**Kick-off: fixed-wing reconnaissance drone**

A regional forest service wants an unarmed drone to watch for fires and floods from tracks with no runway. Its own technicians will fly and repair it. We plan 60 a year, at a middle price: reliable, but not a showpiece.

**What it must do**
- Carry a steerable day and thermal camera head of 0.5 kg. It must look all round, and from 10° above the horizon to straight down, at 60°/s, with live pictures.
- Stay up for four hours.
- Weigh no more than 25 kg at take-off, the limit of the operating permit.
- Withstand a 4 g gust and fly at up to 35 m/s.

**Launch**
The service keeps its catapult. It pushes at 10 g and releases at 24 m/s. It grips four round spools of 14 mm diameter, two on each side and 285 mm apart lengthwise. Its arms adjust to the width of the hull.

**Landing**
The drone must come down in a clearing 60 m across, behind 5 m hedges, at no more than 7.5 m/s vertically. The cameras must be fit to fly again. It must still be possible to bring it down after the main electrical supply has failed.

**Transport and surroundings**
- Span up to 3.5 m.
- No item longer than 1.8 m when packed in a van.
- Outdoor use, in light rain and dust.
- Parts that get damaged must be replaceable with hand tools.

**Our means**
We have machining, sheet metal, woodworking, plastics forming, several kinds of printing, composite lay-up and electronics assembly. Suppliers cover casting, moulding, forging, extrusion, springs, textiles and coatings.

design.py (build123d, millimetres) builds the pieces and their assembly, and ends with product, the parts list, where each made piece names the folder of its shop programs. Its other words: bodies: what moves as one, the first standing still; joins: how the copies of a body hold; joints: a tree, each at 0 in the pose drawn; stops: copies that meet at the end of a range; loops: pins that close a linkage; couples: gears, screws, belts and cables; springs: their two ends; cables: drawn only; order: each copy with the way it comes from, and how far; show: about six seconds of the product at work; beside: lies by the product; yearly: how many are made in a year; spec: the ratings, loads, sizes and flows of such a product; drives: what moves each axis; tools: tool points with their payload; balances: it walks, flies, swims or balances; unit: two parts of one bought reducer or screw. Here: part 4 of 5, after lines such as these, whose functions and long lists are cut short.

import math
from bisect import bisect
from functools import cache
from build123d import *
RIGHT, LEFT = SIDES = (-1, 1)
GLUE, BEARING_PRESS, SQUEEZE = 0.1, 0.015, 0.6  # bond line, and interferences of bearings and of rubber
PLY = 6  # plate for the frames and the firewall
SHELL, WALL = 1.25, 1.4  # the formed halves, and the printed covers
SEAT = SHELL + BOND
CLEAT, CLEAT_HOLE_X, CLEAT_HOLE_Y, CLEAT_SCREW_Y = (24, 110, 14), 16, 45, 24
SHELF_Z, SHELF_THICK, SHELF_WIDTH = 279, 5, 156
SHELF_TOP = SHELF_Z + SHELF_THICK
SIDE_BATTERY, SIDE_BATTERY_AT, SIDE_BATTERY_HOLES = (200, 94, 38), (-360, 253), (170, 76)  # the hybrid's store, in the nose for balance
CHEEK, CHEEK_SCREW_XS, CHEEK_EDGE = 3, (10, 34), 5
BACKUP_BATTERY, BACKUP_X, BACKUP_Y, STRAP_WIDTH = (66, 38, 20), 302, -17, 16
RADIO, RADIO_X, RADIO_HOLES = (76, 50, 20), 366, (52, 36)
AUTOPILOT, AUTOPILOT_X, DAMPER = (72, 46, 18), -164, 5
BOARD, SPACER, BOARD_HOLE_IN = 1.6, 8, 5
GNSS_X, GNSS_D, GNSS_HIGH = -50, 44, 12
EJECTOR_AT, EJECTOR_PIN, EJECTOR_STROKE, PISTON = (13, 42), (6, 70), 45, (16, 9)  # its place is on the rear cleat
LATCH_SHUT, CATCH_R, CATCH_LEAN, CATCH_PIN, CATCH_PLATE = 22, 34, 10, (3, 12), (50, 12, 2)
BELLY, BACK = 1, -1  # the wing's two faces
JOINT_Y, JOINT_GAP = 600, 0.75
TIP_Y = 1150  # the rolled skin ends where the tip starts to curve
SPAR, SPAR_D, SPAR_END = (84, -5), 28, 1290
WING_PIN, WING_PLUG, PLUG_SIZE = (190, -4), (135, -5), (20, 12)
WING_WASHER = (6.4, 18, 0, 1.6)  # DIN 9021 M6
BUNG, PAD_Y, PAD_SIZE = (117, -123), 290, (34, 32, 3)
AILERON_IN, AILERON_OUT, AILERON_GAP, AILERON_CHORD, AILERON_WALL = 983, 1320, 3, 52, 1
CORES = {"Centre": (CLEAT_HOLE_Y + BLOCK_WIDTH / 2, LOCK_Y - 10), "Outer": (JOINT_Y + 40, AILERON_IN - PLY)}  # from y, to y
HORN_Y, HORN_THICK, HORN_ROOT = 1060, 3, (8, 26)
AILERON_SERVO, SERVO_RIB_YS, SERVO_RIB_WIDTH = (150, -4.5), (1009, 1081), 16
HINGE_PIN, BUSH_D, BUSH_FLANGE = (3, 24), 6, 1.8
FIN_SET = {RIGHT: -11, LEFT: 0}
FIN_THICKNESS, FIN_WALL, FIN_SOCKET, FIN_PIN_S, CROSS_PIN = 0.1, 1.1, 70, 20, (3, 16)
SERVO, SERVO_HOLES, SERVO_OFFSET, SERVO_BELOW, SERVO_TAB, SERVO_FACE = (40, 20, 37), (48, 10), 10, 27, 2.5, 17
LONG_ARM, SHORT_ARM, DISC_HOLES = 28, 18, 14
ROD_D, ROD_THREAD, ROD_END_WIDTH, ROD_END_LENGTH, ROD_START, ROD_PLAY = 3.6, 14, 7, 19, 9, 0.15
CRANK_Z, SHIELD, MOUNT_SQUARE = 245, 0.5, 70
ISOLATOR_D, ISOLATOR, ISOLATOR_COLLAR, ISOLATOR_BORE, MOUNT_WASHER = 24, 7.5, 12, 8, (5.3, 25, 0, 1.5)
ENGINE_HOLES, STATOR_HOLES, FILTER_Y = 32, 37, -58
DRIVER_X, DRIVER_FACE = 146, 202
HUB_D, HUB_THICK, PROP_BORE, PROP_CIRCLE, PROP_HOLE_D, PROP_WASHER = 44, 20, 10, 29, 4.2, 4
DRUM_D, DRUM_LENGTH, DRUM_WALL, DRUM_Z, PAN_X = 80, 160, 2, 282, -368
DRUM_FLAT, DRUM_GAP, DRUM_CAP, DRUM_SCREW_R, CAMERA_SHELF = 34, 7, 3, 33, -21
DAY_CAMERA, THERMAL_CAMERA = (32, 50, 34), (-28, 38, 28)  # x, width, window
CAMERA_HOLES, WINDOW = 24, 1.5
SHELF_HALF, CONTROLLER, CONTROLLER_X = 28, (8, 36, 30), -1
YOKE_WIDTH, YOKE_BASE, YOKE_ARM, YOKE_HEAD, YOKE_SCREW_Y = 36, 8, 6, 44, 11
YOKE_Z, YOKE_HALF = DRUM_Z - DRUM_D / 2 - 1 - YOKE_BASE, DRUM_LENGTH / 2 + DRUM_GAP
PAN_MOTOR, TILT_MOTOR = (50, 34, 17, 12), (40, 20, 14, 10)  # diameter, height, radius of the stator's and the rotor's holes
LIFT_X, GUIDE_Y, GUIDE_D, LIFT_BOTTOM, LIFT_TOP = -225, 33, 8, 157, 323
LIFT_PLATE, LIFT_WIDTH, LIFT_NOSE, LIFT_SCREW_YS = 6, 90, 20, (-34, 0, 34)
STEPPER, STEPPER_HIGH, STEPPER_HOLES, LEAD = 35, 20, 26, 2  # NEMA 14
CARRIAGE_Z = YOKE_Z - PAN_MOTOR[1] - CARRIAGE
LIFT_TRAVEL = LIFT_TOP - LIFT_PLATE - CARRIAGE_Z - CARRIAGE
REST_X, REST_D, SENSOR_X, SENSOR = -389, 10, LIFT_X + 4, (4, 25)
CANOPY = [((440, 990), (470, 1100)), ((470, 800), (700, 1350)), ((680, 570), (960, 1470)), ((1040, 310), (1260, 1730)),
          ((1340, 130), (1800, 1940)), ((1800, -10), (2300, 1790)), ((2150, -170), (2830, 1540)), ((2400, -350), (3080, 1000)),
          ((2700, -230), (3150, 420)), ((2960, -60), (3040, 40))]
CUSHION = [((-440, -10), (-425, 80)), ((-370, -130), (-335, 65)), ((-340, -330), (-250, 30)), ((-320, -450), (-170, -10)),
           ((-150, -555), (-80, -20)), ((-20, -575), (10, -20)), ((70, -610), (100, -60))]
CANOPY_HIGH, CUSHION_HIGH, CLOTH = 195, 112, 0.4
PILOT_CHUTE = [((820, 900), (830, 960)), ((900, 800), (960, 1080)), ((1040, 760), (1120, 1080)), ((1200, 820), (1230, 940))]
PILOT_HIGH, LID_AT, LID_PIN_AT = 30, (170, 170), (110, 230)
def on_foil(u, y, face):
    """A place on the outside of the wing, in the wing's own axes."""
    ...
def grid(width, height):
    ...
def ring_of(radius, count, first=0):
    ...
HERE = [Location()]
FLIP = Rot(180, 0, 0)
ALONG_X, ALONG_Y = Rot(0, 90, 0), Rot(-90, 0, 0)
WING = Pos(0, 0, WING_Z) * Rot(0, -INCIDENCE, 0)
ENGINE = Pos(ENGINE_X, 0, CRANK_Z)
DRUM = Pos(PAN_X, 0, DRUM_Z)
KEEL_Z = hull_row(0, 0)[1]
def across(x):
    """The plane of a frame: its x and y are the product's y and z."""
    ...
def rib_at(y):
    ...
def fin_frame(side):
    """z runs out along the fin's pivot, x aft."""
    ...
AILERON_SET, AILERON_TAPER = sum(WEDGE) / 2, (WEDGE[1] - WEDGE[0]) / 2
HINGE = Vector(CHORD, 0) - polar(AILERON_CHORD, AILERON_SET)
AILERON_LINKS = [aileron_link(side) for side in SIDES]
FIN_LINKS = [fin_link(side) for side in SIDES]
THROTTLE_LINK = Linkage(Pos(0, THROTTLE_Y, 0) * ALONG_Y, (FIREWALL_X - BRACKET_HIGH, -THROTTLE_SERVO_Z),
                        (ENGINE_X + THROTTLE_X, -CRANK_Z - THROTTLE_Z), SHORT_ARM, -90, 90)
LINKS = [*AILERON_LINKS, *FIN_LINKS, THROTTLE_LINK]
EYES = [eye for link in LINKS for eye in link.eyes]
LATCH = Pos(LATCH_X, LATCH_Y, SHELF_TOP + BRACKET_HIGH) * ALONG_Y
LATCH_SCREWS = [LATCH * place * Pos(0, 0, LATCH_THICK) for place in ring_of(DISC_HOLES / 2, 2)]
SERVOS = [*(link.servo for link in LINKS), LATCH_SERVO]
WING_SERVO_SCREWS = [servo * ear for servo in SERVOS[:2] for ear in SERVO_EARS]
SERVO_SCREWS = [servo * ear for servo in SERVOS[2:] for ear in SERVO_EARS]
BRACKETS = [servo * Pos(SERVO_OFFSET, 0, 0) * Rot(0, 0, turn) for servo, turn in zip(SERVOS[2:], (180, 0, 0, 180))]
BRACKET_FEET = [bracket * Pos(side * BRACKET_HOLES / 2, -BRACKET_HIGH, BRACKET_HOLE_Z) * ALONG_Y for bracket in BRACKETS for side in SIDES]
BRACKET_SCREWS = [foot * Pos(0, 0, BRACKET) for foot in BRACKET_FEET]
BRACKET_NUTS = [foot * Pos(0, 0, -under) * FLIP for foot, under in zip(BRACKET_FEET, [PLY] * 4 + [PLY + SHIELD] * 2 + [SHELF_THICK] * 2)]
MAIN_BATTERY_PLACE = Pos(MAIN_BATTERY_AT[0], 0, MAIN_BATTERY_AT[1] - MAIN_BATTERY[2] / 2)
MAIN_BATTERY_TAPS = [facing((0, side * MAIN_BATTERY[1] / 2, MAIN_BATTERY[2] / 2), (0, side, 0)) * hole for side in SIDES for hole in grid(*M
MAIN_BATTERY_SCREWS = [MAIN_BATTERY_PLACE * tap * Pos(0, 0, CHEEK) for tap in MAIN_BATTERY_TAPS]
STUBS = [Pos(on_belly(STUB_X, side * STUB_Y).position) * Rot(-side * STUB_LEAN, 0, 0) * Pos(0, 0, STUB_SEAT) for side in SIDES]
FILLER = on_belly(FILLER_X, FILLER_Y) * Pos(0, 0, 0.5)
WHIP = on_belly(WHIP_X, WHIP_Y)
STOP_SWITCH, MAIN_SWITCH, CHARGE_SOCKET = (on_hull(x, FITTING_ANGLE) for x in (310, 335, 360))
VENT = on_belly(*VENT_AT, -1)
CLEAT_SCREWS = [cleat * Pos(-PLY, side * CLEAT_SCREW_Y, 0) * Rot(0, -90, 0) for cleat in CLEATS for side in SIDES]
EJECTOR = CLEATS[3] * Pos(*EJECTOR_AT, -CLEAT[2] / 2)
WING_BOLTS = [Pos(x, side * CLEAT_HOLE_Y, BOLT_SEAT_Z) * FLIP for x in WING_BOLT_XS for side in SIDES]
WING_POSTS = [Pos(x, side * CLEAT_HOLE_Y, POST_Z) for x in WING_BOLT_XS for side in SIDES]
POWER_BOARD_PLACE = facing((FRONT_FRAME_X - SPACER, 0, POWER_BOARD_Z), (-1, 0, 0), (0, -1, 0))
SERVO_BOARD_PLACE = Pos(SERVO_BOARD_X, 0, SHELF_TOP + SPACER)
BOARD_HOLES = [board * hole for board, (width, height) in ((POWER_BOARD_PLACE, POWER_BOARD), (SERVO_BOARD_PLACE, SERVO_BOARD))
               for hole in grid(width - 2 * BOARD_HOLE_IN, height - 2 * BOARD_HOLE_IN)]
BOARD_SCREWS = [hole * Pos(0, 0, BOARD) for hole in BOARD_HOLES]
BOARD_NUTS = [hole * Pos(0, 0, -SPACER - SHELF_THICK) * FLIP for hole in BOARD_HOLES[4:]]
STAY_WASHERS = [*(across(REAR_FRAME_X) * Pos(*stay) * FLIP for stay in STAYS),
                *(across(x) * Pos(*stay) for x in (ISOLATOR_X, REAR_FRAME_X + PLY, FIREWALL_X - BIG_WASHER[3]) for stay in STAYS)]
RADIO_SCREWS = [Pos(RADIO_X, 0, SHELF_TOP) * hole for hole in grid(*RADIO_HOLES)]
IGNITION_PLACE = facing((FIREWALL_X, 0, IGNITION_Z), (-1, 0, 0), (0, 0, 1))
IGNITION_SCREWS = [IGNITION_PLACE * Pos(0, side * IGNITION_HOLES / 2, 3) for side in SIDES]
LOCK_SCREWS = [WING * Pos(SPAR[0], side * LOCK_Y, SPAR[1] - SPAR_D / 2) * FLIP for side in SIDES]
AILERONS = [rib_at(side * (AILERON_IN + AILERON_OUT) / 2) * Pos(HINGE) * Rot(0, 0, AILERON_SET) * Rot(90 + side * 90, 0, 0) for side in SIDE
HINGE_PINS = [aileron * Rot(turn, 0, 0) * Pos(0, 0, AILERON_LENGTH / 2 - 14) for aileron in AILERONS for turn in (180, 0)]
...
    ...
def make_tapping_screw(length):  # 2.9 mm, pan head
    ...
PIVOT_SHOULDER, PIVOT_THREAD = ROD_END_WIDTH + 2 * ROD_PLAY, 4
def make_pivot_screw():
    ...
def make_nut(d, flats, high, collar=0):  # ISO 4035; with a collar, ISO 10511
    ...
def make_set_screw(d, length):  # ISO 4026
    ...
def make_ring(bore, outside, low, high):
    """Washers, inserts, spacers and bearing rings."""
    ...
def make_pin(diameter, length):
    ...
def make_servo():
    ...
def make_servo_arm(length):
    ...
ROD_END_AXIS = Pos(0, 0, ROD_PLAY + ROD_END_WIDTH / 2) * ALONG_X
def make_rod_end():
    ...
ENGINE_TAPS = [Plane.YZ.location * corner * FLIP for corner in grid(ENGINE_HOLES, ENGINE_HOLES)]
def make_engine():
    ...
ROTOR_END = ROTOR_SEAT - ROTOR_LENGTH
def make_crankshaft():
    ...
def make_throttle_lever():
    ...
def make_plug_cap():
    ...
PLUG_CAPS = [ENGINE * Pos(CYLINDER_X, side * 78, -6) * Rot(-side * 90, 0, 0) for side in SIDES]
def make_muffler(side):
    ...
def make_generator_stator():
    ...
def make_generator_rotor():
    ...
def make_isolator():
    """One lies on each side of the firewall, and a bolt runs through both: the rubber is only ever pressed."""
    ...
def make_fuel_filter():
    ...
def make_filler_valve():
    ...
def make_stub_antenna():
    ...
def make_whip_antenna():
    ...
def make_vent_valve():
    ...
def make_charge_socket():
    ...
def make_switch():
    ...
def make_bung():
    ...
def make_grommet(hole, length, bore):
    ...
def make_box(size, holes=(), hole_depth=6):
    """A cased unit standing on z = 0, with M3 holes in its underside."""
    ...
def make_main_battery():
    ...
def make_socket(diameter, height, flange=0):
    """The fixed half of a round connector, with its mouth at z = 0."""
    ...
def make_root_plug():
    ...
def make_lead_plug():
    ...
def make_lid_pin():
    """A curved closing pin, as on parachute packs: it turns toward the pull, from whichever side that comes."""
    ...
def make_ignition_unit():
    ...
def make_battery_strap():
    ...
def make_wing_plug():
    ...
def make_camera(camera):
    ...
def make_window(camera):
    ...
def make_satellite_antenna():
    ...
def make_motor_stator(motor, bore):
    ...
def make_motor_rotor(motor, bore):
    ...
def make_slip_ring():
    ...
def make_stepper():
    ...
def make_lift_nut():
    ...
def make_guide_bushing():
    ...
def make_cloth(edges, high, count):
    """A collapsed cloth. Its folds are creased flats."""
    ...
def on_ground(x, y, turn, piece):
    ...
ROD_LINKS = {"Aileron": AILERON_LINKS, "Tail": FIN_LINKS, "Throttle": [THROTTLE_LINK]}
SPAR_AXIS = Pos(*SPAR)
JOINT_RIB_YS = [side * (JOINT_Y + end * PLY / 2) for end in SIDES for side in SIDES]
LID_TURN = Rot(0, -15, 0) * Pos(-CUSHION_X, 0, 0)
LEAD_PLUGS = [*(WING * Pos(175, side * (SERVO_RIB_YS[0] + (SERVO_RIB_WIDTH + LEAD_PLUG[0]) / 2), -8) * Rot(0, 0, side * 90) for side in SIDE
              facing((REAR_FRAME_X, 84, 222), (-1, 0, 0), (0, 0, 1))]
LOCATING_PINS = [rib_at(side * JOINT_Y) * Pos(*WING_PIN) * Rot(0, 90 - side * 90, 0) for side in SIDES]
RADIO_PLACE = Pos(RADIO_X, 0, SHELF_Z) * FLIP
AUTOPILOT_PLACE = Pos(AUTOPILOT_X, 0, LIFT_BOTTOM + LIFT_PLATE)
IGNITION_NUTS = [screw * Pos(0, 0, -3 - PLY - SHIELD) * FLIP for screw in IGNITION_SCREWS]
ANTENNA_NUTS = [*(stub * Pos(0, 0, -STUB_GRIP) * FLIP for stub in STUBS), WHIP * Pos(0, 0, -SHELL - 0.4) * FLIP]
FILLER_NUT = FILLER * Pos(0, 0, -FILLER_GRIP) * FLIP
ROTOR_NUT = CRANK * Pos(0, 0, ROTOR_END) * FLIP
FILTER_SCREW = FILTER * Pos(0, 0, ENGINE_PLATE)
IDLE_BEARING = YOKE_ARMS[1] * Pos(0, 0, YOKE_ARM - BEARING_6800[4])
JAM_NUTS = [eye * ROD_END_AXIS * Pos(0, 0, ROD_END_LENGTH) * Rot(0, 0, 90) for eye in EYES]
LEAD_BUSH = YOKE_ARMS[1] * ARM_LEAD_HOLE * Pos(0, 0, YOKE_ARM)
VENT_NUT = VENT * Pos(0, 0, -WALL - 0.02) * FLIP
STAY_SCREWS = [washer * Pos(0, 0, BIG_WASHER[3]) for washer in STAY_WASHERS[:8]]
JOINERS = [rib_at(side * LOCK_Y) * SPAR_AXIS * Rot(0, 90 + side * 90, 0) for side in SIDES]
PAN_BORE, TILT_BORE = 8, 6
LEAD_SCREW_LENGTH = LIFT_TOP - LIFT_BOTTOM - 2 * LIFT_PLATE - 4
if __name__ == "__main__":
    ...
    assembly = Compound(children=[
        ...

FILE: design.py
        LATCH * make_latch_lever(),  # Latch lever-1
        *[place * make_cap_screw(3, 6) for place in LATCH_SCREWS],  # Latch screw
        make_cloth(CANOPY, CANOPY_HIGH, 30),  # Canopy-1
        make_cloth(CUSHION, CUSHION_HIGH, 18),  # Landing cushion-1
        make_cloth(PILOT_CHUTE, PILOT_HIGH, 9),  # Pilot chute-1
        on_ground(*LID_AT, LID_TURN, make_cushion_lid()),  # Cushion lid-1
        on_ground(*LID_PIN_AT, Location(), make_lid_pin()),  # Lid pin-1

        make_hatch_ledge(),  # Hatch ledge-1
        make_antenna_hatch(),  # Antenna hatch-1
        make_service_ledge(),  # Service ledge-1
        make_service_cover(),  # Service cover-1
        *[place * make_stub_antenna() for place in STUBS],  # Stub antenna
        WHIP * make_whip_antenna(),  # Whip antenna-1
        *[place * make_nut(6, 10, 3) for place in ANTENNA_NUTS],  # Antenna nut
        FILLER * make_filler_valve(),  # Filler valve-1
        FILLER_NUT * make_nut(12, 18, 6),  # Filler nut-1
        VENT * make_vent_valve(),  # Vent valve-1
        VENT_NUT * make_nut(8, 13, 4),  # Vent nut-1
        STOP_SWITCH * make_switch(),  # Stop switch-1
        MAIN_SWITCH * make_switch(),  # Main switch-1
        *[place * make_nut(6, 10, 3) for place in (STOP_SWITCH, MAIN_SWITCH)],  # Switch nut
        CHARGE_SOCKET * make_charge_socket(),  # Charge socket-1
        CHARGE_SOCKET * make_nut(8, 13, 4),  # Socket nut-1

        MAIN_BATTERY_PLACE * make_main_battery(),  # Main battery-1
        *[place * make_battery_pad() for place in BATTERY_PADS],  # Battery pad
        REST_SCREWS[0] * Pos(0, 0, -CHEEK) * FLIP * make_stow_rest(),  # Stow rest-1
        *[place * make_cap_screw(5, 12) for place in REST_SCREWS],  # Rest screw
        *[place * make_pin(*SENSOR) for place in LIFT_SENSORS],  # Lift sensor
        *[Plane.XZ.offset(-side * LIFT_WIDTH / 2 - (side == LEFT) * CHEEK).location * make_battery_cheek() for side in SIDES],  # Battery cheek
        *[place * make_cap_screw(3, 12) for place in CHEEK_SCREWS],  # Cheek screw
        *[place * make_box(SIDE_BATTERY, grid(*SIDE_BATTERY_HOLES)) for place in SIDE_BATTERIES],  # Side battery
        *[place * make_cap_screw(3, 8) for place in SIDE_BATTERY_SCREWS + MAIN_BATTERY_SCREWS],  # Battery screw
        Pos(BACKUP_X, BACKUP_Y, SHELF_TOP) * make_box(BACKUP_BATTERY),  # Backup battery-1
        Pos(BACKUP_X, BACKUP_Y, (SHELF_Z + SHELF_TOP + BACKUP_BATTERY[2]) / 2) * make_battery_strap(),  # Battery strap-1
        RADIO_PLACE * make_box(RADIO, grid(*RADIO_HOLES)),  # Radio-1
        *[place * make_cap_screw(3, 10) for place in RADIO_SCREWS],  # Radio screw
        AUTOPILOT_PLACE * make_autopilot_damper(),  # Autopilot damper-1
        AUTOPILOT_PLACE * Pos(0, 0, DAMPER) * make_box(AUTOPILOT),  # Autopilot-1
        Pos(GNSS_X, 0, KEEL_Z) * FLIP * make_satellite_antenna(),  # Satellite antenna-1
        IGNITION_PLACE * make_ignition_unit(),  # Ignition unit-1
        *[place * make_cap_screw(4, 16) for place in IGNITION_SCREWS],  # Ignition screw
        *[place * make_nut(4, 7, 3.2, 5) for place in IGNITION_NUTS],  # Ignition nut
        POWER_BOARD_PLACE * make_power_board(),  # Power board-1
        SERVO_BOARD_PLACE * make_servo_board(),  # Servo board-1
        *[place * make_ring(3.2, 6, -SPACER, 0) for place in BOARD_HOLES],  # Board spacer
        *[place * make_cap_screw(3, 16) for place in BOARD_SCREWS[:4]],  # Power board screw
        *[place * make_cap_screw(3, 20) for place in BOARD_SCREWS[4:]],  # Servo board screw
        *[place * make_nut(3, 5.5, 2.4, 4) for place in BOARD_NUTS],  # Board nut

        WING * make_centre_skin(BELLY),  # Centre skin-1
        WING * make_centre_skin(BACK),  # Centre back skin-1
        WING * make_outer_skin(RIGHT, BELLY),  # Right wing skin-1
        WING * make_outer_skin(RIGHT, BACK),  # Right back skin-1
        WING * make_outer_skin(LEFT, BELLY),  # Left wing skin-1
        WING * make_outer_skin(LEFT, BACK),  # Left back skin-1
        WING * make_wing_tip(RIGHT),  # Right wing tip-1
        WING * make_wing_tip(LEFT),  # Left wing tip-1
        *[place * make_tapping_screw(9.5) for place in TIP_SCREWS_AT],  # Tip screw
        rib_at(0) * SPAR_AXIS * make_centre_spar(),  # Centre spar-1
        *[rib_at(y) * SPAR_AXIS * make_outer_spar() for y in (-JOINT_Y, SPAR_END)],  # Outer spar
        *[place * make_joiner() for place in JOINERS],  # Wing joiner
        *[place * make_joiner_plug() for place in JOINERS],  # Joiner plug
        *[place * make_cap_screw(4, 12) for place in LOCK_SCREWS],  # Lock screw
        *[rib_at(side * sum(CORES["Centre"]) / 2) * make_core("Centre") for side in SIDES],  # Centre core
        *[rib_at(side * sum(CORES["Outer"]) / 2) * make_core("Outer") for side in SIDES],  # Outer core
        rib_at(0) * make_strip("Centre edge strip"),  # Centre edge strip-1
        *[rib_at(side * (JOINT_Y + AILERON_IN) / 2) * make_strip("Outer edge strip") for side in SIDES],  # Outer edge strip
        *[rib_at(y) * make_joint_rib() for y in JOINT_RIB_YS],  # Joint rib
        *[rib_at(side * (AILERON_IN - PLY / 2)) * make_hinge_rib() for side in SIDES],  # Hinge rib
        *[rib_at(side * y) * make_servo_rib() for y in SERVO_RIB_YS for side in SIDES],  # Servo rib
        *[rib_at(side * (AILERON_IN + TIP_Y) / 2) * make_strip("Cove spar") for side in SIDES],  # Cove spar
        *[place * make_locating_pin() for place in LOCATING_PINS],  # Locating pin
        ROOT_COUPLING * make_root_plug(),  # Root plug-1
        ROOT_COUPLING * make_socket(13.8, 10, SEAT),  # Root socket-1
        *[place * make_lead_plug() for place in LEAD_PLUGS],  # Lead plug
        *[rib_at(side * JOINT_Y) * Pos(*WING_PLUG) * Rot(0, 90 + side * end * 90, 0) * make_wing_plug() for end in SIDES for side in SIDES],  # Wing plug
        *[rib_at(side * CLEAT_HOLE_Y) * make_wing_block() for side in SIDES],  # Wing block
        *[place * make_wing_post() for place in WING_POSTS],  # Wing post
        *[place * make_ring(*WING_WASHER) for place in WING_BOLTS],  # Wing washer
        *[place * Pos(0, 0, WING_WASHER[3]) * make_cap_screw(6, 40) for place in WING_BOLTS],  # Wing bolt
        make_wing_fairing(),  # Wing fairing-1
        *[WING * Pos(0, side * PAD_Y, 0) * make_cradle_pad() for side in SIDES],  # Cradle pad
        WING * on_foil(*BUNG, BELLY) * make_bung(),  # Bung-1
        *[place * make_aileron() for place in AILERONS],  # Aileron
        *[rib_at(side * HORN_Y) * Pos(HINGE) * Rot(0, 0, AILERON_SET) * make_aileron_horn() for side in SIDES],  # Aileron horn
        *[place * make_pin(*HINGE_PIN) for place in HINGE_PINS],  # Hinge pin
        *[place * make_hinge_bush() for place in HINGE_BUSHES],  # Hinge bush
        WING * make_servo_hatch(RIGHT),  # Right servo hatch-1
        WING * make_servo_hatch(LEFT),  # Left servo hatch-1
        *[place * make_tapping_screw(9.5) for place in SERVO_HATCH_SCREWS_AT],  # Servo hatch screw
        *[place * make_tapping_screw(9.5) for place in WING_SERVO_SCREWS],  # Wing servo screw

        fin_frame(RIGHT) * make_fin_root(RIGHT),  # Right fin root-1
        fin_frame(LEFT) * make_fin_root(LEFT),  # Left fin root-1
        *[place * make_tail_fin() for place in FINS],  # Tail fin
        *[place * make_fin_shaft() for place in FINS],  # Fin shaft
        *[place * make_fin_tube() for place in FIN_TUBES],  # Fin tube
        *[place * make_ring(*BEARING_688[2:4], 0, BEARING_688[4]) for place in FIN_BEARINGS],  # Fin bearing outer ring
        *[place * make_ring(*BEARING_688[:2], 0, BEARING_688[4]) for place in FIN_BEARINGS],  # Fin bearing inner ring
        *[place * make_fin_spacer() for place in FIN_SPACERS],  # Fin spacer
        *[link.lever * make_fin_lever() for link in FIN_LINKS],  # Fin lever
        *[place * make_pin(*CROSS_PIN) for place in FIN_PINS],  # Fin pin
        *[place * make_pin(*CROSS_PIN) for place in LEVER_PINS],  # Lever pin
        DORSAL_PLACE * make_dorsal_fin(),  # Dorsal fin-1
        *[place * make_button_screw(3, 10) for place in DORSAL_SCREWS],  # Dorsal screw

        *[place * make_servo() for place in SERVOS],  # Servo
        *[link.arm * make_servo_arm(LONG_ARM) for link in AILERON_LINKS],  # Long servo arm
        *[link.arm * make_servo_arm(SHORT_ARM) for link in LINKS[2:]],  # Short servo arm
        *[place * make_servo_bracket() for place in BRACKETS],  # Servo bracket
        *[place * make_cap_screw(3, 6) for place in SERVO_SCREWS],  # Servo screw
        *[place * make_cap_screw(4, 16) for place in BRACKET_SCREWS],  # Bracket screw
        *[place * make_nut(4, 7, 3.2, 5) for place in BRACKET_NUTS],  # Bracket nut
        *[link.rod * make_pushrod(link.length) for link in AILERON_LINKS],  # Aileron pushrod
        *[link.rod * make_pushrod(link.length) for link in FIN_LINKS],  # Tail pushrod
        THROTTLE_LINK.rod * make_pushrod(THROTTLE_LINK.length),  # Throttle pushrod-1
        *[place * make_rod_end() for place in EYES],  # Rod end
        *[place * make_nut(4, 7, 2) for place in JAM_NUTS],  # Jam nut
        *[place * make_pivot_screw() for place in EYES],  # Pivot screw

        *[place * make_isolator() for place in ISOLATORS],  # Engine isolator
        *[place * make_ring(5.3, ISOLATOR_BORE, -PLY - SHIELD - ISOLATOR, ISOLATOR) for place in MOUNTS],  # Isolator sleeve
        *[place * make_ring(*MOUNT_WASHER) for place in MOUNT_WASHERS],  # Isolator washer
        *[place * make_cap_screw(5, 35) for place in MOUNT_BOLTS],  # Isolator bolt
        *[place * make_engine_standoff() for place in STANDOFFS],  # Engine standoff
        ENGINE_PLATE_PLACE * make_engine_plate(),  # Engine plate-1
        ENGINE_PLATE_PLACE * make_pilot_ring(),  # Pilot ring-1
        *[place * make_cap_screw(5, 16) for place in PLATE_SCREWS],  # Plate screw
        ENGINE * make_engine(),  # Engine-1
        CRANK * make_crankshaft(),  # Crankshaft-1
        THROTTLE_LINK.lever * make_throttle_lever(),  # Throttle lever-1
        *[place * make_cap_screw(5, 16) for place in ENGINE_SCREWS],  # Engine screw
        *[place * make_plug_cap() for place in PLUG_CAPS],  # Plug cap
        ENGINE * make_muffler(RIGHT),  # Right muffler-1
        ENGINE * make_muffler(LEFT),  # Left muffler-1
        *[place * make_cap_screw(4, 45) for place in MUFFLER_SCREWS],  # Muffler screw
        ENGINE_PLATE_PLACE * make_generator_stator(),  # Generator stator-1
        CRANK * make_generator_rotor(),  # Generator rotor-1
        ROTOR_NUT * make_nut(8, 13, 4),  # Rotor nut-1
        *[place * make_cap_screw(4, 10) for place in STATOR_SCREWS],  # Stator screw
        FILTER * make_fuel_filter(),  # Fuel filter-1
        FILTER_SCREW * make_cap_screw(4, 10),  # Filter screw-1
        PROPELLER * make_propeller(),  # Propeller-1
        PROPELLER * Pos(0, 0, HUB_THICK / 2) * make_propeller_washer(),  # Propeller washer-1
        *[place * make_cap_screw(4, 35) for place in PROP_BOLTS],  # Propeller bolt

        *[place * make_lift_bracket() for place in LIFT_BRACKETS],  # Lift bracket
        *[place * make_cap_screw(3, 16) for place in LIFT_SCREWS],  # Lift screw
        *[Pos(LIFT_X, side * GUIDE_Y, LIFT_BOTTOM) * make_pin(GUIDE_D, LIFT_TOP - LIFT_BOTTOM) for side in SIDES],  # Guide rod
        *[place * Pos(0, 0, 8) * make_set_screw(3, 8) for place in GUIDE_SCREWS],  # Guide screw
        STEPPER_PLACE * make_stepper(),  # Lift motor-1
        STEPPER_PLACE * Pos(0, 0, 3.1) * make_pin(6, LEAD_SCREW_LENGTH),  # Lead screw-1
        *[place * make_cap_screw(3, 6) for place in STEPPER_SCREWS],  # Lift motor screw
        Pos(LIFT_X, 0, CARRIAGE_Z) * make_lift_carriage(),  # Lift carriage-1
        Pos(LIFT_X, 0, CARRIAGE_Z) * make_lift_nut(),  # Lead nut-1
        *[place * make_cap_screw(3, 12) for place in NUT_SCREWS],  # Nut screw
        *[place * make_guide_bushing() for place in BUSHINGS],  # Guide bushing
        *[place * make_cap_screw(3, 12) for place in BUSHING_SCREWS],  # Bushing screw
        PAN_PLACE * make_motor_stator(PAN_MOTOR, PAN_BORE),  # Pan stator-1
        PAN_PLACE * make_motor_rotor(PAN_MOTOR, PAN_BORE),  # Pan rotor-1
        *[place * make_cap_screw(3, 12) for place in PAN_SCREWS],  # Pan screw
        PAN_PLACE * make_slip_ring(),  # Slip ring body-1
        PAN_PLACE * make_ring(5, PAN_BORE, -17.9, 12),  # Slip ring rotor-1

        Pos(PAN_X, 0, YOKE_Z) * make_yoke_base(),  # Yoke base-1
        *[place * make_cap_screw(3, 10) for place in YOKE_SCREWS],  # Yoke screw
        YOKE_ARMS[0] * make_motor_arm(),  # Motor arm-1
        YOKE_ARMS[1] * make_bearing_arm(),  # Bearing arm-1
        *[place * make_cap_screw(3, 12) for place in ARM_SCREWS],  # Arm screw
        TILT_PLACE * make_motor_stator(TILT_MOTOR, TILT_BORE),  # Tilt stator-1
        TILT_PLACE * make_motor_rotor(TILT_MOTOR, TILT_BORE),  # Tilt rotor-1
        *[place * make_cap_screw(3, 8) for place in TILT_SCREWS],  # Tilt screw
        IDLE_BEARING * make_ring(*BEARING_6800[2:4], 0, BEARING_6800[4]),  # Tilt bearing outer ring-1
        IDLE_BEARING * make_ring(*BEARING_6800[:2], 0, BEARING_6800[4]),  # Tilt bearing inner ring-1
        DRUM * make_camera_drum(),  # Camera drum-1
        *[DRUM * place * make_cap_screw(3, 8) for place in DRUM_HOLES],  # Drum screw
        DRUM * make_drum_cap(),  # Drum cap-1
        *[DRUM * place * make_tapping_screw(9.5) for place in DRUM_CAP_HOLES],  # Drum cap screw
        DRUM * across(DRUM_LENGTH / 2) * make_tilt_axle(),  # Tilt axle-1
        DRUM * Pos(DAY_CAMERA[0], 0, 0) * make_camera(DAY_CAMERA),  # Day camera-1
        DRUM * Pos(THERMAL_CAMERA[0], 0, 0) * make_camera(THERMAL_CAMERA),  # Thermal camera-1
        DRUM * Pos(CONTROLLER_X, 0, CAMERA_SHELF) * make_box(CONTROLLER),  # Gimbal controller-1
        *[DRUM * place * make_cap_screw(3, 8) for place in CAMERA_FEET],  # Camera screw
        DRUM * CAMERA_WINDOWS[0] * make_window(DAY_CAMERA),  # Day window-1
        DRUM * CAMERA_WINDOWS[1] * make_grommet(THERMAL_CAMERA[2] - 4, 4 - WINDOW + SQUEEZE, 20),  # Lens seal-1
        LEAD_BUSH * make_grommet(ARM_LEAD_D, YOKE_ARM, 4),  # Lead bush-1
    ])


# ======== The product ========
def xyz(vector):
    return [round(value, 3) for value in Vector(vector)]


def at(place, x=0, y=0, z=0):
    return xyz((place * Pos(x, y, z)).position)


def way(place, x=0, y=0, z=1):
    return xyz((place * Pos(x, y, z)).position - place.position)


def copies(name, *numbers):
    """The first so many copies, or those in a list."""
    return [f"{name}-{k}" for k in (range(1, numbers[0] + 1) if isinstance(numbers[0], int) else numbers[0])]


def made(name, material, finish, **more):
    return {name: {"folder": name.lower().replace(" ", "_"), "material": material, "finish": finish, **more}}


def bought(names, what, finish=None, grams=None, **more):
    rest = {key: value for key, value in {"finish": finish, "grams": grams, **more}.items() if value}
    return {name: {"bought": what, **rest} for name in names.split(", ")}


def threads(places, d, start, end, male=False, pitch=None):
    pitch = pitch or {3: 0.5, 4: 0.7, 5: 0.8, 6: 1}[d]
    return [{"male": male, "d": d, "pitch": pitch, "from": at(place, z=start), "to": at(place, z=end)} for place in places]


GREY, DARK, BLACK, BARE, ANODISED = "#a3b1c4 paint", "#3a3f47 paint", "black plastic", "aluminium", "black anodised aluminium"
ALLOY, STRONG_ALLOY, SHEET_ALLOY = "aluminium 6061-T6", "aluminium 7075-T6", "aluminium 5052-H32"
SERVO_UNIT = "digital servo 40 x 20, 8.4 V 2.5 A, 2 N m, 280:1 steel gears, sealed"
ENGINE_UNIT = "flat-twin two-stroke engine 40 cm3, 2.4 kW, with carburettor and Hall sensor"
GENERATOR_UNIT = "frameless three-phase generator 150 W, 30 to 45 V rectified"
LIFT_UNIT = "NEMA 14 stepper motor 12 V 0.6 A with lead screw T6 x 2 and nut"
PAN_UNIT = "hollow-shaft brushless gimbal motor 12 V 1.5 A, 0.3 N m, with encoder and driver"
TILT_UNIT = "hollow-shaft brushless gimbal motor 12 V 1 A, 0.2 N m, with encoder and driver"
SLIP_RING_UNIT = "capsule slip ring 12.5 mm, 12 ways of 2 A"

PIECES = {}
for name in ("Nose cap", "Antenna hatch", "Bay tray", "Bay door", "Right wing tip", "Left wing tip", "Wing fairing", "Aileron", "Right servo hatch",
             "Left servo hatch", "Right fin root", "Left fin root", "Tail fin", "Dorsal fin", "Camera drum", "Drum cap", "Port rim",
             "Service cover", "Cushion lid"):
    PIECES |= made(name, "PA12", GREY)
for name in ("Nose ring", "Tail ring", "Hatch ledge", "Front lug block", "Rear lug block", "Loom liner", "Servo rib", "Wing block",
             "Service ledge", "Ejector sleeve"):
    PIECES |= made(name, "PA12", "white plastic")
for name in SHELLS:
    PIECES |= made(f"{name.capitalize()} shell", "PC-ABS", GREY, inside=BLACK)
for name in ("Centre skin", "Right wing skin", "Left wing skin", "Centre back skin", "Right back skin", "Left back skin"):
    PIECES |= made(name, "PC", GREY)
for name in CORES:
    PIECES |= made(f"{name} core", "foam", "white plastic")  # rigid XPS or PMI
for name in STRIPS:
    PIECES |= made(name, "spruce", "spruce")
for name in ("Rear frame", "Firewall", "Shelf", "Joint rib", "Hinge rib"):
    PIECES |= made(name, "plywood", "plywood")
for name in ("Cleat", "Launch lug", "Wing post", "Fin tube", "Fin spacer", "Fin lever", "Engine standoff", "Engine plate", "Propeller washer",
             "Longeron", "Aileron horn", "Tilt axle", "Front frame", "Wing frame", "Bay frame", "Tail stay", "Joiner plug",
             "Rear cleat", "Harness eye", "Ejector piston", "Pilot ring", "Stow rest"):
    PIECES |= made(name, ALLOY, BARE)
for name in ("Lift bracket", "Lift carriage", "Yoke base", "Motor arm", "Bearing arm", "Battery cheek", "Latch lever", "Pitot tip"):
    PIECES |= made(name, ALLOY, ANODISED)
for name in ("Centre spar", "Outer spar", "Wing joiner", "Fin shaft"):
    PIECES |= made(name, STRONG_ALLOY, BARE)
for name in ("Firewall shield", "Servo bracket", "Catch plate"):
    PIECES |= made(name, SHEET_ALLOY, BARE)
for name in ("Tank pad", "Battery pad", "Autopilot damper"):
    PIECES |= made(name, "foam", "dark grey plastic")
for name, (start, end, tapers) in SEAM_TAPES.items():
    PIECES |= bought(f"Right {name} tape, Left {name} tape" if tapers else f"{name.capitalize()} tape",
                     f"woven glass tape 20 wide, {end - start:.0f} long, laid in epoxy", "white plastic", round(0.03 * (end - start)), material="fabric")
for name in ROD_LINKS:
    PIECES |= made(f"{name} pushrod", "stainless steel 304", "stainless steel")
PIECES |= {
    **made("Nose window", "acrylic", "#14171c plastic"), **made("Cradle pad", "PA12", DARK),
    **made("Hinge bush", "brass C360", "brass"), **made("Fuel tank", "HDPE", "white plastic"),
    **made("Tank collar", "rubber NBR", "black rubber"), **made("Propeller", "beech", "beech"),
    **made("Power board", "FR4", "green plastic"), **made("Servo board", "FR4", "green plastic"),
    **made("Ejector spring", "spring steel", "zinc steel"), **made("Locating pin", "stainless steel 303", "stainless steel"),

    **bought("Latch screw, Servo screw, Lift motor screw", "ISO4762 M3x6"),
    **bought("Tilt screw, Drum screw, Camera screw, Battery screw", "ISO4762 M3x8"),
    **bought("Radio screw, Yoke screw", "ISO4762 M3x10"), **bought("Sleeve screw, Bushing screw, Pan screw, Arm screw, Cheek screw, Nut screw", "ISO4762 M3x12"),
    **bought("Lift screw, Power board screw", "ISO4762 M3x16"), **bought("Servo board screw", "ISO4762 M3x20"),
    **bought("Guide screw", "ISO4026 M3x8"), **bought("Catch pin", "ISO2338 3x12"), **bought("Fin pin, Lever pin", "ISO2338 3x16"),
    **bought("Stay washer", "washer DIN 9021 M5", "zinc steel", 1.5, material="mild steel S235"),
    **bought("Lock screw", "ISO4762 M4x12"), **bought("Stator screw, Filter screw", "ISO4762 M4x10"),
    **bought("Ignition screw, Bracket screw", "ISO4762 M4x16"), **bought("Propeller bolt", "ISO4762 M4x35"),
    **bought("Muffler screw", "ISO4762 M4x45"), **bought("Rest screw", "ISO4762 M5x12"), **bought("Isolator bolt", "ISO4762 M5x35"),
    **bought("Cleat screw, Plate screw, Engine screw", "ISO4762 M5x16"), **bought("Harness bolt", "ISO4762 M6x30"),
    **bought("Wing bolt", "ISO4762 M6x40"), **bought("Stay screw", "ISO4762 M5x20"),
    **bought("Cover screw", "ISO7380 M3x8"), **bought("Dorsal screw", "ISO7380 M3x10"),
    **bought("Lug screw", "ISO7380 M4x20"), **bought("Insert", "INSERT M3x4"),
    **bought("Cap screw, Window screw, Servo hatch screw, Wing servo screw, Tip screw, Drum cap screw", "TAPPING 2.9x9.5"),
    **bought("Board nut", "ISO10511 M3"), **bought("Lug nut, Ignition nut, Bracket nut", "ISO10511 M4"),
    **bought("Jam nut", "ISO4035 M4"), **bought("Antenna nut", "ISO4035 M6"), **bought("Rotor nut, Vent nut, Socket nut", "ISO4035 M8x1"),
    **bought("Filler nut", "ISO4035 M12x1"),
    **bought("Isolator washer", "mudguard washer 5.3 x 25 x 1.5", "zinc steel", 5.5, material="mild steel S235"),
    **bought("Wing washer", "washer DIN 9021 M6", "zinc steel", 2.8, material="mild steel S235"),
    **bought("Hinge pin", "ISO2338 3x24"), **bought("Ejector pin", "ISO2338 6x70"), **bought("Switch nut", "ISO4035 M6x0.75"),
    **bought("Stop switch", "sealed locking-lever toggle switch 28 V 5 A, bush M6 x 0.75", "steel", 5,
             threads=threads(HERE, 6, -SHELL, 5, True, 0.75)),
    **bought("Main switch", "sealed locking-lever two-pole toggle switch 28 V 5 A, bush M6 x 0.75", "steel", 6,
             threads=threads(HERE, 6, -SHELL, 5, True, 0.75)),
    **bought("Charge socket", "sealed panel socket M8 x 1, 60 V 4 A", "steel", 6, threads=threads(HERE, 8, -SHELL, 9, True, 1)),
    **bought("Vent valve", "roll-over tank vent valve M8 x 1", BARE, 6, threads=threads(HERE, 8, 0, -16, True, 1)),
    **bought("Fin bearing outer ring, Fin bearing inner ring", "BEARING 688"),
    **bought("Tilt bearing outer ring, Tilt bearing inner ring", "BEARING 6800"),
    **bought("Board spacer", "nylon spacer 6 x 3.2 x 8", "white plastic", 0.2, material="PA6"),
    **bought("Rod end", "ball-link rod end M4, eye 4", BLACK, 3, threads=threads([ROD_END_AXIS], 4, ROD_END_LENGTH, ROD_START - 2.5)),
    **bought("Pivot screw", "shoulder screw 4 x 7.3, M3", "stainless steel", 1.5, material="stainless steel 304", threads=threads(HERE, 3, 0, -PIVOT_THREAD, True)),

    **bought("Servo", SERVO_UNIT, BLACK, 66),
    **bought("Long servo arm", SERVO_UNIT, BARE, 6, threads=threads([Pos(LONG_ARM, 0)], 3, SERVO_FACE, SERVO_FACE - 3)),
    **bought("Short servo arm", SERVO_UNIT, BARE, 5, threads=threads([Pos(SHORT_ARM, 0)], 3, SERVO_FACE, SERVO_FACE - 3)),
    **bought("Servo disc", SERVO_UNIT, BARE, 6, threads=threads(ring_of(DISC_HOLES / 2, 2), 3, SERVO_FACE, SERVO_FACE - 3)),
    **bought("Engine", ENGINE_UNIT, BARE, 880, material="aluminium A356", threads=threads(ENGINE_TAPS, 5, 0, -12) + threads(EXHAUST_HOLES, 4, 0, -10)),
    **bought("Crankshaft", ENGINE_UNIT, "steel", 330, material="alloy steel 42CrMo4",
             threads=threads(PROP_HOLES, 4, DRIVER_FACE, DRIVER_FACE - 14) + threads(HERE, 8, ROTOR_END + 1, ROTOR_END - 8, True, 1)),
    **bought("Throttle lever", ENGINE_UNIT, "brass", 8, threads=threads([Pos(SHORT_ARM, 0)], 3, 0, -3)),
    **bought("Right muffler", "canister muffler for 20 cm3, right hand", BARE, 70, material=ALLOY),
    **bought("Left muffler", "canister muffler for 20 cm3, left hand", BARE, 70, material=ALLOY),
    **bought("Plug cap", "shielded spark plug cap for M10 x 1 plugs", "stainless steel", 14),
    **bought("Ignition unit", "twin CDI ignition unit 8.4 V 0.8 A with opto kill input", BARE, 130),
    **bought("Generator stator", GENERATOR_UNIT, "#55603c paint", 240, threads=threads(ring_of(STATOR_HOLES, 4), 4, 0, -8)),
    **bought("Generator rotor", GENERATOR_UNIT, "steel", 120),
    **bought("Engine isolator", "collared rubber bush 24 x 8, bore 8, for a through-bolted mount", "black rubber", 4, material="rubber CR"),
    **bought("Isolator sleeve", "spacer sleeve 8 x 5.3 x 21.5", "zinc steel", 4.8, material="mild steel S235"),
    **bought("Fuel filter", "petrol filter with 3 mm barbs and M4 foot", "#2f7fd0 plastic", 16, threads=threads(HERE, 4, 0, -8)),
    **bought("Tank stopper", "FKM tank stopper 25 with clunk and three brass tubes", "black rubber", 25, material="rubber FKM"),
    **bought("Filler valve", "self-closing fuel filler valve M12 x 1", "#5c6572 paint", 14, threads=threads(HERE, 12, 0, -16, True, 1)),

    **bought("Lift motor", LIFT_UNIT, "blackened steel", 95, threads=threads(grid(STEPPER_HOLES, STEPPER_HOLES), 3, 0, 5)),
    **bought("Lead screw", LIFT_UNIT, "stainless steel", 40), **bought("Lead nut", LIFT_UNIT, "brass", 12, threads=threads(NUT_HOLES, 3, 0, -3.5)),
    **bought("Guide rod", "ground linear shaft 8 h6 x 166", "steel", 65, material="hardened shaft steel"),
    **bought("Guide bushing", "flanged plain linear bushing 8 x 15 x 35, polymer-lined", ANODISED, 17),
    **bought("Lift sensor", "inductive proximity switch 4 x 25, 12 V 10 mA, range 1.5", "stainless steel", 3),
    **bought("Gimbal controller", "two-axis gimbal controller with gyros, 12 V 0.5 W", BLACK, 14),
    **bought("Pan stator", PAN_UNIT, "black paint", 115, threads=threads(ring_of(PAN_MOTOR[2], 4, 45), 3, 0, 6)),
    **bought("Pan rotor", PAN_UNIT, "black paint", 60, threads=threads(ring_of(PAN_MOTOR[3], 4, 45), 3, PAN_MOTOR[1], PAN_MOTOR[1] - 7)),
    **bought("Tilt stator", TILT_UNIT, "black paint", 55, threads=threads(ring_of(TILT_MOTOR[2], 4, 45), 3, 0, 6)),
    **bought("Tilt rotor", TILT_UNIT, "black paint", 35, threads=threads(ring_of(TILT_MOTOR[3], 4, 45), 3, TILT_MOTOR[1], TILT_MOTOR[1] - 7)),
    **bought("Slip ring body", SLIP_RING_UNIT, BLACK, 8), **bought("Slip ring rotor", SLIP_RING_UNIT, BLACK, 3),
    **bought("Day camera", "zoom block camera 12 V 4 W", BLACK, 190, threads=threads(ring_of(CAMERA_HOLES / 2, 2, 90), 3, CAMERA_SHELF, CAMERA_SHELF + 7)),
    **bought("Thermal camera", "uncooled thermal camera core 12 V 2 W with sealed lens", BLACK, 130,
             threads=threads(ring_of(CAMERA_HOLES / 2, 2, 90), 3, CAMERA_SHELF, CAMERA_SHELF + 7)),
    **bought("Day window", "coated optical window 34 x 1.5", "clear", 3.5, material="glass"),
    **bought("Lens seal", "rubber grommet 24, bore 20", "black rubber", 1, material="rubber EPDM"),
    **bought("Lead bush", "rubber grommet 6, bore 4", "black rubber", 0.3, material="rubber EPDM"),
    **bought("Firewall grommet", "rubber grommet 14, bore 10", "black rubber", 1, material="rubber NBR"),
    **bought("Split grommet", "split rubber grommet 24, bore 14", "black rubber", 3, material="rubber NBR"),
    **bought("Static port", "static pressure port with 4 mm barb", BARE, 1),
    **bought("Nose socket", "keyed push-pull socket, 3 poles and one air line", "nickel", 10),
    **bought("Nose plug", "keyed push-pull plug, 3 poles and one air line", "nickel", 8),
    **bought("Root socket", "keyed blind-mate socket with floating insert, 6 poles of 5 A", BLACK, 5),
    **bought("Root plug", "keyed blind-mate plug, 6 poles of 5 A", BLACK, 5),
    **bought("Lead plug", "keyed latching connector pair, 3 poles of 5 A", BLACK, 3),
    **bought("Nose camera", "bullet camera 14 mm, 12 V 1 W", BLACK, 10),

    **bought("Main battery", "cased lithium-ion battery 22.2 V 7 Ah with protection, charge control, thermistor and M3 inserts", "#2a4a8c plastic", 680,
             threads=threads(MAIN_BATTERY_TAPS, 3, 0, -6)),
    **bought("Side battery", "cased lithium-ion battery 22.2 V 17.5 Ah with protection, charge control, thermistor and M3 inserts", BLACK, 1500,
             threads=threads(grid(*SIDE_BATTERY_HOLES), 3, 0, 6)),
    **bought("Backup battery", "lithium-ion battery 7.4 V 3.5 Ah, 20 A, with protection, balancer and thermistor", "#2a4a8c plastic", 105),
    **bought("Battery strap", "hook-and-loop strap 16 wide", BLACK, 4, material="fabric", flexible=True),
    **bought("Autopilot", "autopilot 5 V 3 W with second supply input, gyros, barometer and airspeed sensor", BLACK, 85),
    **bought("Radio", "data and video radio 9 to 28 V 10 W, three video inputs", BARE, 120, threads=threads(grid(*RADIO_HOLES), 3, 0, 6)),
    **bought("Satellite antenna", "satellite receiver with patch antenna and compass 5 V 0.3 W", BLACK, 30),
    **bought("Stub antenna", "stub antenna 2.4 GHz with M6 stud and SMA lead", GREY, 22, threads=threads(HERE, 6, 0, -STUB_GRIP - 6, True)),
    **bought("Whip antenna", "whip antenna 868 MHz with M6 stud and SMA lead", DARK, 10, threads=threads(HERE, 6, 0, -7, True)),
    **bought("Wing plug", "keyed panel connector, 3 poles of 5 A", BLACK, 5),
    **bought("Bung", "blanking grommet 12", "black rubber", 1, material="rubber"),
    **bought("Bay strap", "hook-and-loop tape 14 wide", "#23262b plastic", 2, material="fabric"),
    **bought("Canopy", "recovery parachute 12 m2, ripstop nylon, with lines", "#f1f2f8 plastic", 1100, material="fabric"),
    **bought("Pilot chute", "pilot chute 0.3 m2, ripstop nylon, with bridle", "#f1f2f8 plastic", 30, material="fabric"),
    **bought("Landing cushion", "landing cushion with spring hoops and flap valves, ripstop nylon", "#f1f2f8 plastic", 300, material="fabric"),
    **bought("Lid pin", "curved closing pin 2.5 x 31 with eye", "stainless steel", 2.3, material="stainless steel 304"),
}

# ---- What moves
CONTROLS = [  # name, linkage, servo arm, pushrod, what it moves, range
    *((f"{hand} aileron", AILERON_LINKS[k], f"Long servo arm-{k + 1}", f"Aileron pushrod-{k + 1}",
       [f"Aileron-{k + 1}", f"Aileron horn-{k + 1}", *copies("Hinge pin", (2 * k + 1, 2 * k + 2))], [-25, 25]) for k, hand in enumerate(("right", "left"))),
    *((f"{hand} tail fin", FIN_LINKS[k], f"Short servo arm-{k + 1}", f"Tail pushrod-{k + 1}",
       [f"{name}-{k + 1}" for name in ("Tail fin", "Fin shaft", "Fin lever", "Fin pin", "Lever pin")]
       + [copy for name in ("Fin spacer", "Fin bearing inner ring") for copy in copies(name, (2 * k + 1, 2 * k + 2))],
       [FIN_SET[SIDES[k]] - 25, FIN_SET[SIDES[k]] + 25]) for k, hand in enumerate(("right", "left"))),
    ("throttle", THROTTLE_LINK, "Short servo arm-3", "Throttle pushrod-1", ["Throttle lever-1"], [-37.5, 37.5]),
]
BODIES, JOINTS, LOOPS, DRIVES = {"airframe": ["Upper main shell-1"]}, [], [], []


def hinge(name, on, place, span=None, **more):
    JOINTS.append({"name": name, "type": "hinge", "on": on, "moves": name, "at": at(place), "axis": way(place), **({"range": span} if span else {}), **more})


def drive(joint, fixed, moving, rated, peak, speed):
    DRIVES.append({"joint": joint, "by": [fixed, moving], "rated": rated, "peak": peak, "speed": speed})


for k, (name, link, arm, rod, moved, span) in enumerate(CONTROLS):
    BODIES |= {name: [*moved, f"Pivot screw-{2 * k + 2}"], f"{name} servo": [arm, f"Pivot screw-{2 * k + 1}"],
               f"{name} rod": [rod, *copies("Rod end", (2 * k + 1, 2 * k + 2)), *copies("Jam nut", (2 * k + 1, 2 * k + 2))]}
    hinge(name, "airframe", link.pivot, span)
    hinge(f"{name} servo", "airframe", link.servo)
    hinge(f"{name} rod", f"{name} servo", link.eyes[0])
    LOOPS.append({"between": [f"{name} rod", name], "at": at(link.eyes[1]), "axis": way(link.plane)})
    drive(name, f"Servo-{k + 1}", arm, 1, 2, 400)

BODIES |= {
    "door latch": ["Servo disc-1", "Latch lever-1", *copies("Latch screw", 2)],
    "door ejector": ["Ejector pin-1", "Ejector piston-1"],
    "propeller": ["Crankshaft-1", "Generator rotor-1", "Rotor nut-1", "Propeller-1", "Propeller washer-1", *copies("Propeller bolt", 4)],
    "lead screw": ["Lead screw-1"],
    "camera lift": ["Lift carriage-1", "Lead nut-1", *copies("Nut screw", 2), *copies("Guide bushing", 2), *copies("Bushing screw", 4), "Pan stator-1",
                    *copies("Pan screw", 4), "Slip ring body-1"],
    "camera pan": ["Pan rotor-1", "Slip ring rotor-1", "Yoke base-1", *copies("Yoke screw", 4), "Motor arm-1", "Bearing arm-1",
                   *copies("Arm screw", 4), "Tilt stator-1", *copies("Tilt screw", 4), "Tilt bearing outer ring-1", "Lead bush-1"],
    "camera tilt": ["Tilt rotor-1", "Camera drum-1", *copies("Drum screw", 4), "Drum cap-1", *copies("Drum cap screw", 3), "Tilt axle-1",
                    "Tilt bearing inner ring-1", "Day camera-1", "Thermal camera-1", *copies("Camera screw", 4), "Day window-1", "Lens seal-1",
                    "Gimbal controller-1"],
}
hinge("door latch", "airframe", LATCH, [0, LATCH_SHUT])
JOINTS.append({"name": "door ejector", "type": "slide", "on": "airframe", "moves": "door ejector", "at": at(EJECTOR),
               "axis": [0, 0, 1], "range": [-EJECTOR_STROKE, 0]})
hinge("propeller", "airframe", PROPELLER)
hinge("lead screw", "airframe", STEPPER_PLACE)
JOINTS.append({"name": "camera lift", "type": "slide", "on": "airframe", "moves": "camera lift", "at": [LIFT_X, 0, CARRIAGE_Z],
               "axis": [0, 0, 1], "range": [0, LIFT_TRAVEL]})
hinge("camera pan", "camera lift", PAN_PLACE, after={"camera lift": LIFT_TRAVEL})
hinge("camera tilt", "camera pan", DRUM * ALONG_X, [-10, 90])
drive("door latch", "Servo-6", "Servo disc-1", 1, 2, 400)
drive("propeller", "Engine-1", "Crankshaft-1", 3, 4, 45000)
drive("camera lift", "Lift motor-1", "Lead screw-1", 60, 100, 15)
drive("camera pan", "Pan stator-1", "Pan rotor-1", 0.2, 0.3, 60)
drive("camera tilt", "Tilt stator-1", "Tilt rotor-1", 0.1, 0.2, 60)

# ---- Joins. Every screw and plain nut in a metal thread is set with thread locker; the words for joins leave that out
JOINS = []


def join(kind, these, those):
    """Each of these with each of those."""
    JOINS.extend([a, b, kind] for a in ([these] if isinstance(these, str) else these) for b in ([those] if isinstance(those, str) else those))


def join_pairs(kind, these, those):
    JOINS.extend([a, b, kind] for a, b in zip(these, those, strict=True))


NOSE_HALVES, MAIN_HALVES, TAIL_HALVES = ([f"Upper {part} shell-1", f"Lower {part} shell-1"] for part in ("nose", "main", "tail"))
FRAMES = ["Front frame-1", "Wing frame-1", "Bay frame-1", "Rear frame-1"]
NOSE_TAPES, REAR_TAPES, TAIL_TAPES = ([f"{hand} {name} tape-1" for hand in ("Right", "Left")] for name in ("nose", "rear", "tail"))
MAIN_TAPES = [*copies("Front tape", 2), *copies("Middle tape", 2), *REAR_TAPES]
for halves, backing in ((NOSE_HALVES, NOSE_TAPES), (MAIN_HALVES, MAIN_TAPES), (TAIL_HALVES, TAIL_TAPES)):
    join("glue", *halves)
    join("glue", halves, backing)
join("glue", "Nose cap-1", [*NOSE_HALVES, "Nose window-1", "Nose camera-1", "Pitot tip-1"])
join("glue", "Port rim-1", NOSE_HALVES[0])
join("glue", MAIN_HALVES, [*FRAMES, "Nose ring-1", "Tail ring-1"])
join("glue", FRAMES, copies("Longeron", 4))
join("glue", "Shelf-1", FRAMES[2:])
join("glue", "Firewall-1", [*TAIL_HALVES, "Firewall shield-1"])
join("glue", "Bay tray-1", [MAIN_HALVES[0], *FRAMES[1:3], *copies("Bay strap", 2)])
join("glue", MAIN_HALVES[0], ["Hatch ledge-1", *copies("Static port", 2)])
join("glue", "Service ledge-1", FRAMES[3])
join("glue", copies("Front lug block", 2), [MAIN_HALVES[0], FRAMES[0]])
join("glue", copies("Rear lug block", 2), [MAIN_HALVES[0], FRAMES[2]])
join_pairs("glue", copies("Loom liner", 5), [*FRAMES[:3], FRAMES[0], FRAMES[0]])
join("glue", "Tank collar-1", FRAMES[1])
join("press", [*copies("Firewall grommet", 2), *copies("Split grommet", 2)], "Firewall-1")
join("press", "Ejector pin-1", "Ejector piston-1")
join("glue", copies("Catch plate", 2), ["Bay door-1", "Catch pin-1"])
join("glue", MAIN_HALVES[1], ["Service ledge-1", "Satellite antenna-1", "Root socket-1"])
join_pairs("glue", copies("Tank pad", 2), FRAMES[::2])
join("press", "Tank stopper-1", "Fuel tank-1")  # its own screw swells it in the mouth
# The inserts are knurled and melted in
join_pairs("press", copies("Insert", 20), ["Nose ring-1"] * 4 + ["Tail ring-1"] * 4 + ["Hatch ledge-1"] * 2 + ["Tail ring-1"] * 2
           + ["Service ledge-1"] * 6 + ["Tail ring-1"] * 2)
join_pairs("glue", copies("Battery pad", 2), copies("Side battery", 2))
join("glue", "Battery cheek-2", copies("Lift sensor", 2))
join("glue", "Nose socket-1", "Main battery-1")
join("press", "Nose plug-1", "Nose socket-1")
join_pairs("glue", copies("Lead plug", 3), [*copies("Servo rib", 2), FRAMES[3]])
join("glue", "Autopilot damper-1", ["Autopilot-1", "Lift bracket-1"])
join("tie", "Battery strap-1", "Backup battery-1")  # a hook-and-loop lap

CENTRE_RIBS = [*copies("Wing block", 2), *copies("Centre core", 2), *copies("Joint rib", 2)]
CENTRE_SKINS = ["Centre skin-1", "Centre back skin-1"]
join("glue", CENTRE_RIBS, [*CENTRE_SKINS, "Centre spar-1"])
join("glue", "Centre edge strip-1", CENTRE_SKINS)
join("glue", CENTRE_SKINS[0], [CENTRE_SKINS[1], *copies("Cradle pad", 2), "Bung-1", "Root plug-1"])
join("glue", CENTRE_SKINS[1], "Wing fairing-1")
join_pairs("glue", copies("Wing post", 4), copies("Wing block", 2) * 2)
join_pairs("glue", copies("Wing plug", 4), copies("Joint rib", 4))
for k, hand in enumerate(("Right", "Left"), 1):
    skins, spar = [f"{hand} wing skin-1", f"{hand} back skin-1"], f"Outer spar-{k}"
    join("glue", [f"Joint rib-{k + 2}", f"Outer core-{k}", f"Hinge rib-{k}", *copies("Servo rib", (k, k + 2))], [*skins, spar])
    join("glue", skins, [f"Cove spar-{k}", f"Outer edge strip-{k}"])
    join("glue", *skins)
    join("glue", [spar, f"Joiner plug-{k}"], f"Wing joiner-{k}")
    join("glue", f"Locating pin-{k}", f"Joint rib-{k + 2}")
    join_pairs("glue", copies("Hinge bush", (2 * k - 1, 2 * k)), [f"Hinge rib-{k}", f"{hand} wing tip-1"])
    join("glue", f"Aileron-{k}", [f"Aileron horn-{k}", *copies("Hinge pin", (2 * k - 1, 2 * k))])
    join("glue", f"{hand} fin root-1", [TAIL_HALVES[1], f"Fin tube-{k}"])
    join("press", f"Fin tube-{k}", copies("Fin bearing outer ring", (2 * k - 1, 2 * k)))
    join("press", f"Fin shaft-{k}", copies("Fin bearing inner ring", (2 * k - 1, 2 * k)))  # a push fit between spacers
    join("glue", f"Tail fin-{k}", [f"Fin shaft-{k}", f"Fin pin-{k}"])
    join("press", f"Fin shaft-{k}", [f"Fin pin-{k}", f"Lever pin-{k}"])
    join("press", f"Fin lever-{k}", f"Lever pin-{k}")

join("press", copies("Plug cap", 2), "Engine-1")  # its spring ring clips over the spark plug
join("glue", "Slip ring body-1", "Lift carriage-1")
join("glue", "Slip ring rotor-1", "Pan rotor-1")
join("press", "Tilt bearing outer ring-1", "Bearing arm-1")
join("press", "Tilt bearing inner ring-1", "Tilt axle-1")  # a push fit
join("glue", ["Tilt axle-1", "Gimbal controller-1"], "Drum cap-1")
join("glue", "Camera drum-1", ["Day window-1", "Lens seal-1"])
join("press", "Lead bush-1", "Bearing arm-1")

# ---- Order of assembly
AFT, FORE, UP, DOWN = [1, 0, 0], [-1, 0, 0], [0, 0, 1], [0, 0, -1]


def put(names, source=None, travel=60):
    names = [names] if isinstance(names, str) else names
    return [{"put": names, **({"from": source, "travel": travel} if source else {})}]


def along(name, places, numbers=None, travel=30, z=1):
    """Copies that each come in along z of their own place; those with one direction share a step."""
    batches = {}
    for number in numbers or range(1, len(places) + 1):
        batches.setdefault(tuple(way(places[number - 1], z=z)), []).append(f"{name}-{number}")
    return [step for source, names in batches.items() for step in put(names, list(source), travel)]


def group(name, *parts):
    return [{"group": name, "steps": [step for part in parts for step in part]}]


def servo_on_bracket(k):
    """The k-th of the servos in the fuselage, with its bracket on the frame that is there."""
    arm, feet = "Servo disc-1" if k == 4 else f"Short servo arm-{k}", (2 * k - 1, 2 * k)
    return [*put(f"Servo bracket-{k}", way(BRACKET_FEET[2 * k - 1]), 40), *along("Bracket screw", BRACKET_SCREWS, feet), *along("Bracket nut", BRACKET_NUTS, feet),
            *put(f"Servo-{k + 2}", way(SERVOS[k + 1]), 32), *along("Servo screw", SERVO_SCREWS, range(4 * k - 3, 4 * k + 1), 10), *put(arm, way(SERVOS[k + 1]), 12)]


def pushrod(k):
    """The k-th pushrod, with its ends screwed on and locked."""
    name, link, _, rod, _, _ = CONTROLS[k - 1]
    return group(f"{name} pushrod", put(rod), *(put(f"{end}-{number}", way(link.rod, z=z), 15) for number, z in ((2 * k - 1, -1), (2 * k, 1))
                                                for end in ("Jam nut", "Rod end")))


def pivot(number):
    return along("Pivot screw", EYES, [number], 14)


def board(k, name, source):
    return [*along("Board spacer", BOARD_HOLES, range(4 * k - 3, 4 * k + 1)), *put(f"{name}-1", source, 30), *put(copies(f"{name} screw", 4), source, 30)]


def tapes(names):
    """Right and left in turn, each from the middle of the hull."""
    return [*put(names[::2], [0, 1, 0], 30), *put(names[1::2], [0, -1, 0], 30)]


def stay_screws(numbers):
    return [*along("Stay washer", STAY_WASHERS, numbers), *along("Stay screw", STAY_SCREWS, numbers)]


def side_battery(k, *more):
    out, screws = way(SIDE_BATTERIES[k - 1]), range(4 * k - 3, 4 * k + 1)
    return [*group(f"battery {k}", put(f"Battery cheek-{k}"), put(f"Side battery-{k}", out), along("Battery screw", SIDE_BATTERY_SCREWS, screws),
                   put(f"Battery pad-{k}", out), *more),
            *put(f"@battery {k}", out), *along("Cheek screw", CHEEK_SCREWS, screws)]


def outer_panel(k, hand):
    side = SIDES[k - 1]
    out, inboard, under, pair = [0, side, 0], [0, -side, 0], way(WING, z=-1), (2 * k - 1, 2 * k)
    return [
        *group(f"{hand} servo", put(f"{hand} servo hatch-1"), put([f"Servo-{k}", f"Long servo arm-{k}"], way(WING), 45),
               along("Wing servo screw", WING_SERVO_SCREWS, range(4 * k - 3, 4 * k + 1), 12), pushrod(k), put(f"@{hand.lower()} aileron pushrod", out),
               pivot(2 * k - 1)),
        *group(f"{hand} aileron", put(f"Aileron-{k}"), put(f"Aileron horn-{k}", way(rib_at(0) * Rot(0, 0, AILERON_SET), 0, -1, 0), 20),
               along("Hinge pin", HINGE_PINS, pair)),
        *group(f"{hand} tip", put(f"{hand} wing tip-1"), along("Hinge bush", HINGE_BUSHES, [2 * k], 10)),
        *group(f"{hand} panel", put(f"Outer spar-{k}"), put(f"Wing joiner-{k}", inboard, 160), put(f"Joiner plug-{k}", inboard, 110),
               put(f"Joint rib-{k + 2}", inboard, 170),
               put([f"Locating pin-{k}", f"Wing plug-{k + 2}"], inboard, 30), put(f"Outer core-{k}", out, 660), put(f"Hinge rib-{k}", out, 320),
               along("Hinge bush", HINGE_BUSHES, [2 * k - 1], 10), put(f"Servo rib-{k}", out, 300), put(f"Lead plug-{k}", out),
               put(f"Servo rib-{k + 2}", out, 230), put(f"{hand} wing skin-1", way(WING)), put([f"Cove spar-{k}", f"Outer edge strip-{k}"], under),
               put(f"{hand} back skin-1", under), put(f"@{hand} aileron", out, 20), put(f"@{hand} tip", out, 200), along("Tip screw", TIP_SCREWS_AT, pair),
               put(f"@{hand} servo", under, 50), along("Servo hatch screw", SERVO_HATCH_SCREWS_AT, range(4 * k - 3, 4 * k + 1)), pivot(2 * k)),
        *put(f"@{hand} panel", out, 170), *along("Lock screw", LOCK_SCREWS, [k]),
    ]


def fin_seat(k, hand):
    out, pair = way(FINS[k - 1]), (2 * k - 1, 2 * k)
    return [*put(f"{hand} fin root-1", [0, SIDES[k - 1], 0], 80),
            *group(f"{hand} fin bearings", put(f"Fin tube-{k}"),
                   *(put([f"Fin bearing outer ring-{n}", f"Fin bearing inner ring-{n}"], way(FIN_BEARINGS[n - 1]), 10) for n in pair)),
            *put(f"@{hand} fin bearings", out, 60)]


def fin(k):
    out = way(FINS[k - 1])
    return [*group(f"fin {k}", put(f"Tail fin-{k}"), put(f"Fin shaft-{k}", way(FINS[k - 1], z=-1), 80), along("Fin pin", FIN_PINS, [k]),
                   put(f"Fin spacer-{2 * k}", way(FINS[k - 1], z=-1), 80)),
            *put(f"Fin spacer-{2 * k - 1}", AFT, 70), *put(f"Fin lever-{k}", AFT, 80), *put(f"@fin {k}", out, 80), *along("Lever pin", LEVER_PINS, [k]),
            *pivot(2 * k + 4)]


ORDER = [
    *put(FRAMES[0]), *put("Cleat-3", AFT), *along("Cleat screw", CLEAT_SCREWS, (5, 6)), *put(copies("Loom liner", (1, 4, 5)), AFT), *board(1, "Power board", FORE),
    *group("cameras", put("Drum cap-1"), put(["Day camera-1", "Thermal camera-1", "Gimbal controller-1"], UP),
           along("Camera screw", [DRUM * foot for foot in CAMERA_FEET])),
    *group("drum", put("Camera drum-1"), put(["Tilt stator-1", "Tilt rotor-1"], FORE),
           along("Drum screw", DRUM_HOLES, travel=150), put("@cameras", AFT, 140), along("Drum cap screw", DRUM_CAP_HOLES),
           put(["Day window-1", "Lens seal-1"], [0, 1, 0])),
    *group("bearing arm", put("Bearing arm-1"), put(["Tilt bearing outer ring-1", "Tilt bearing inner ring-1", "Lead bush-1"], AFT)),
    # The axle's flange lies on a ring anvil, and a sleeve presses on the inner ring; its pilot is bonded into the drum cap as the arm is fitted
    *group("idle end", put("Tilt axle-1"), put("@bearing arm", AFT, 20)),
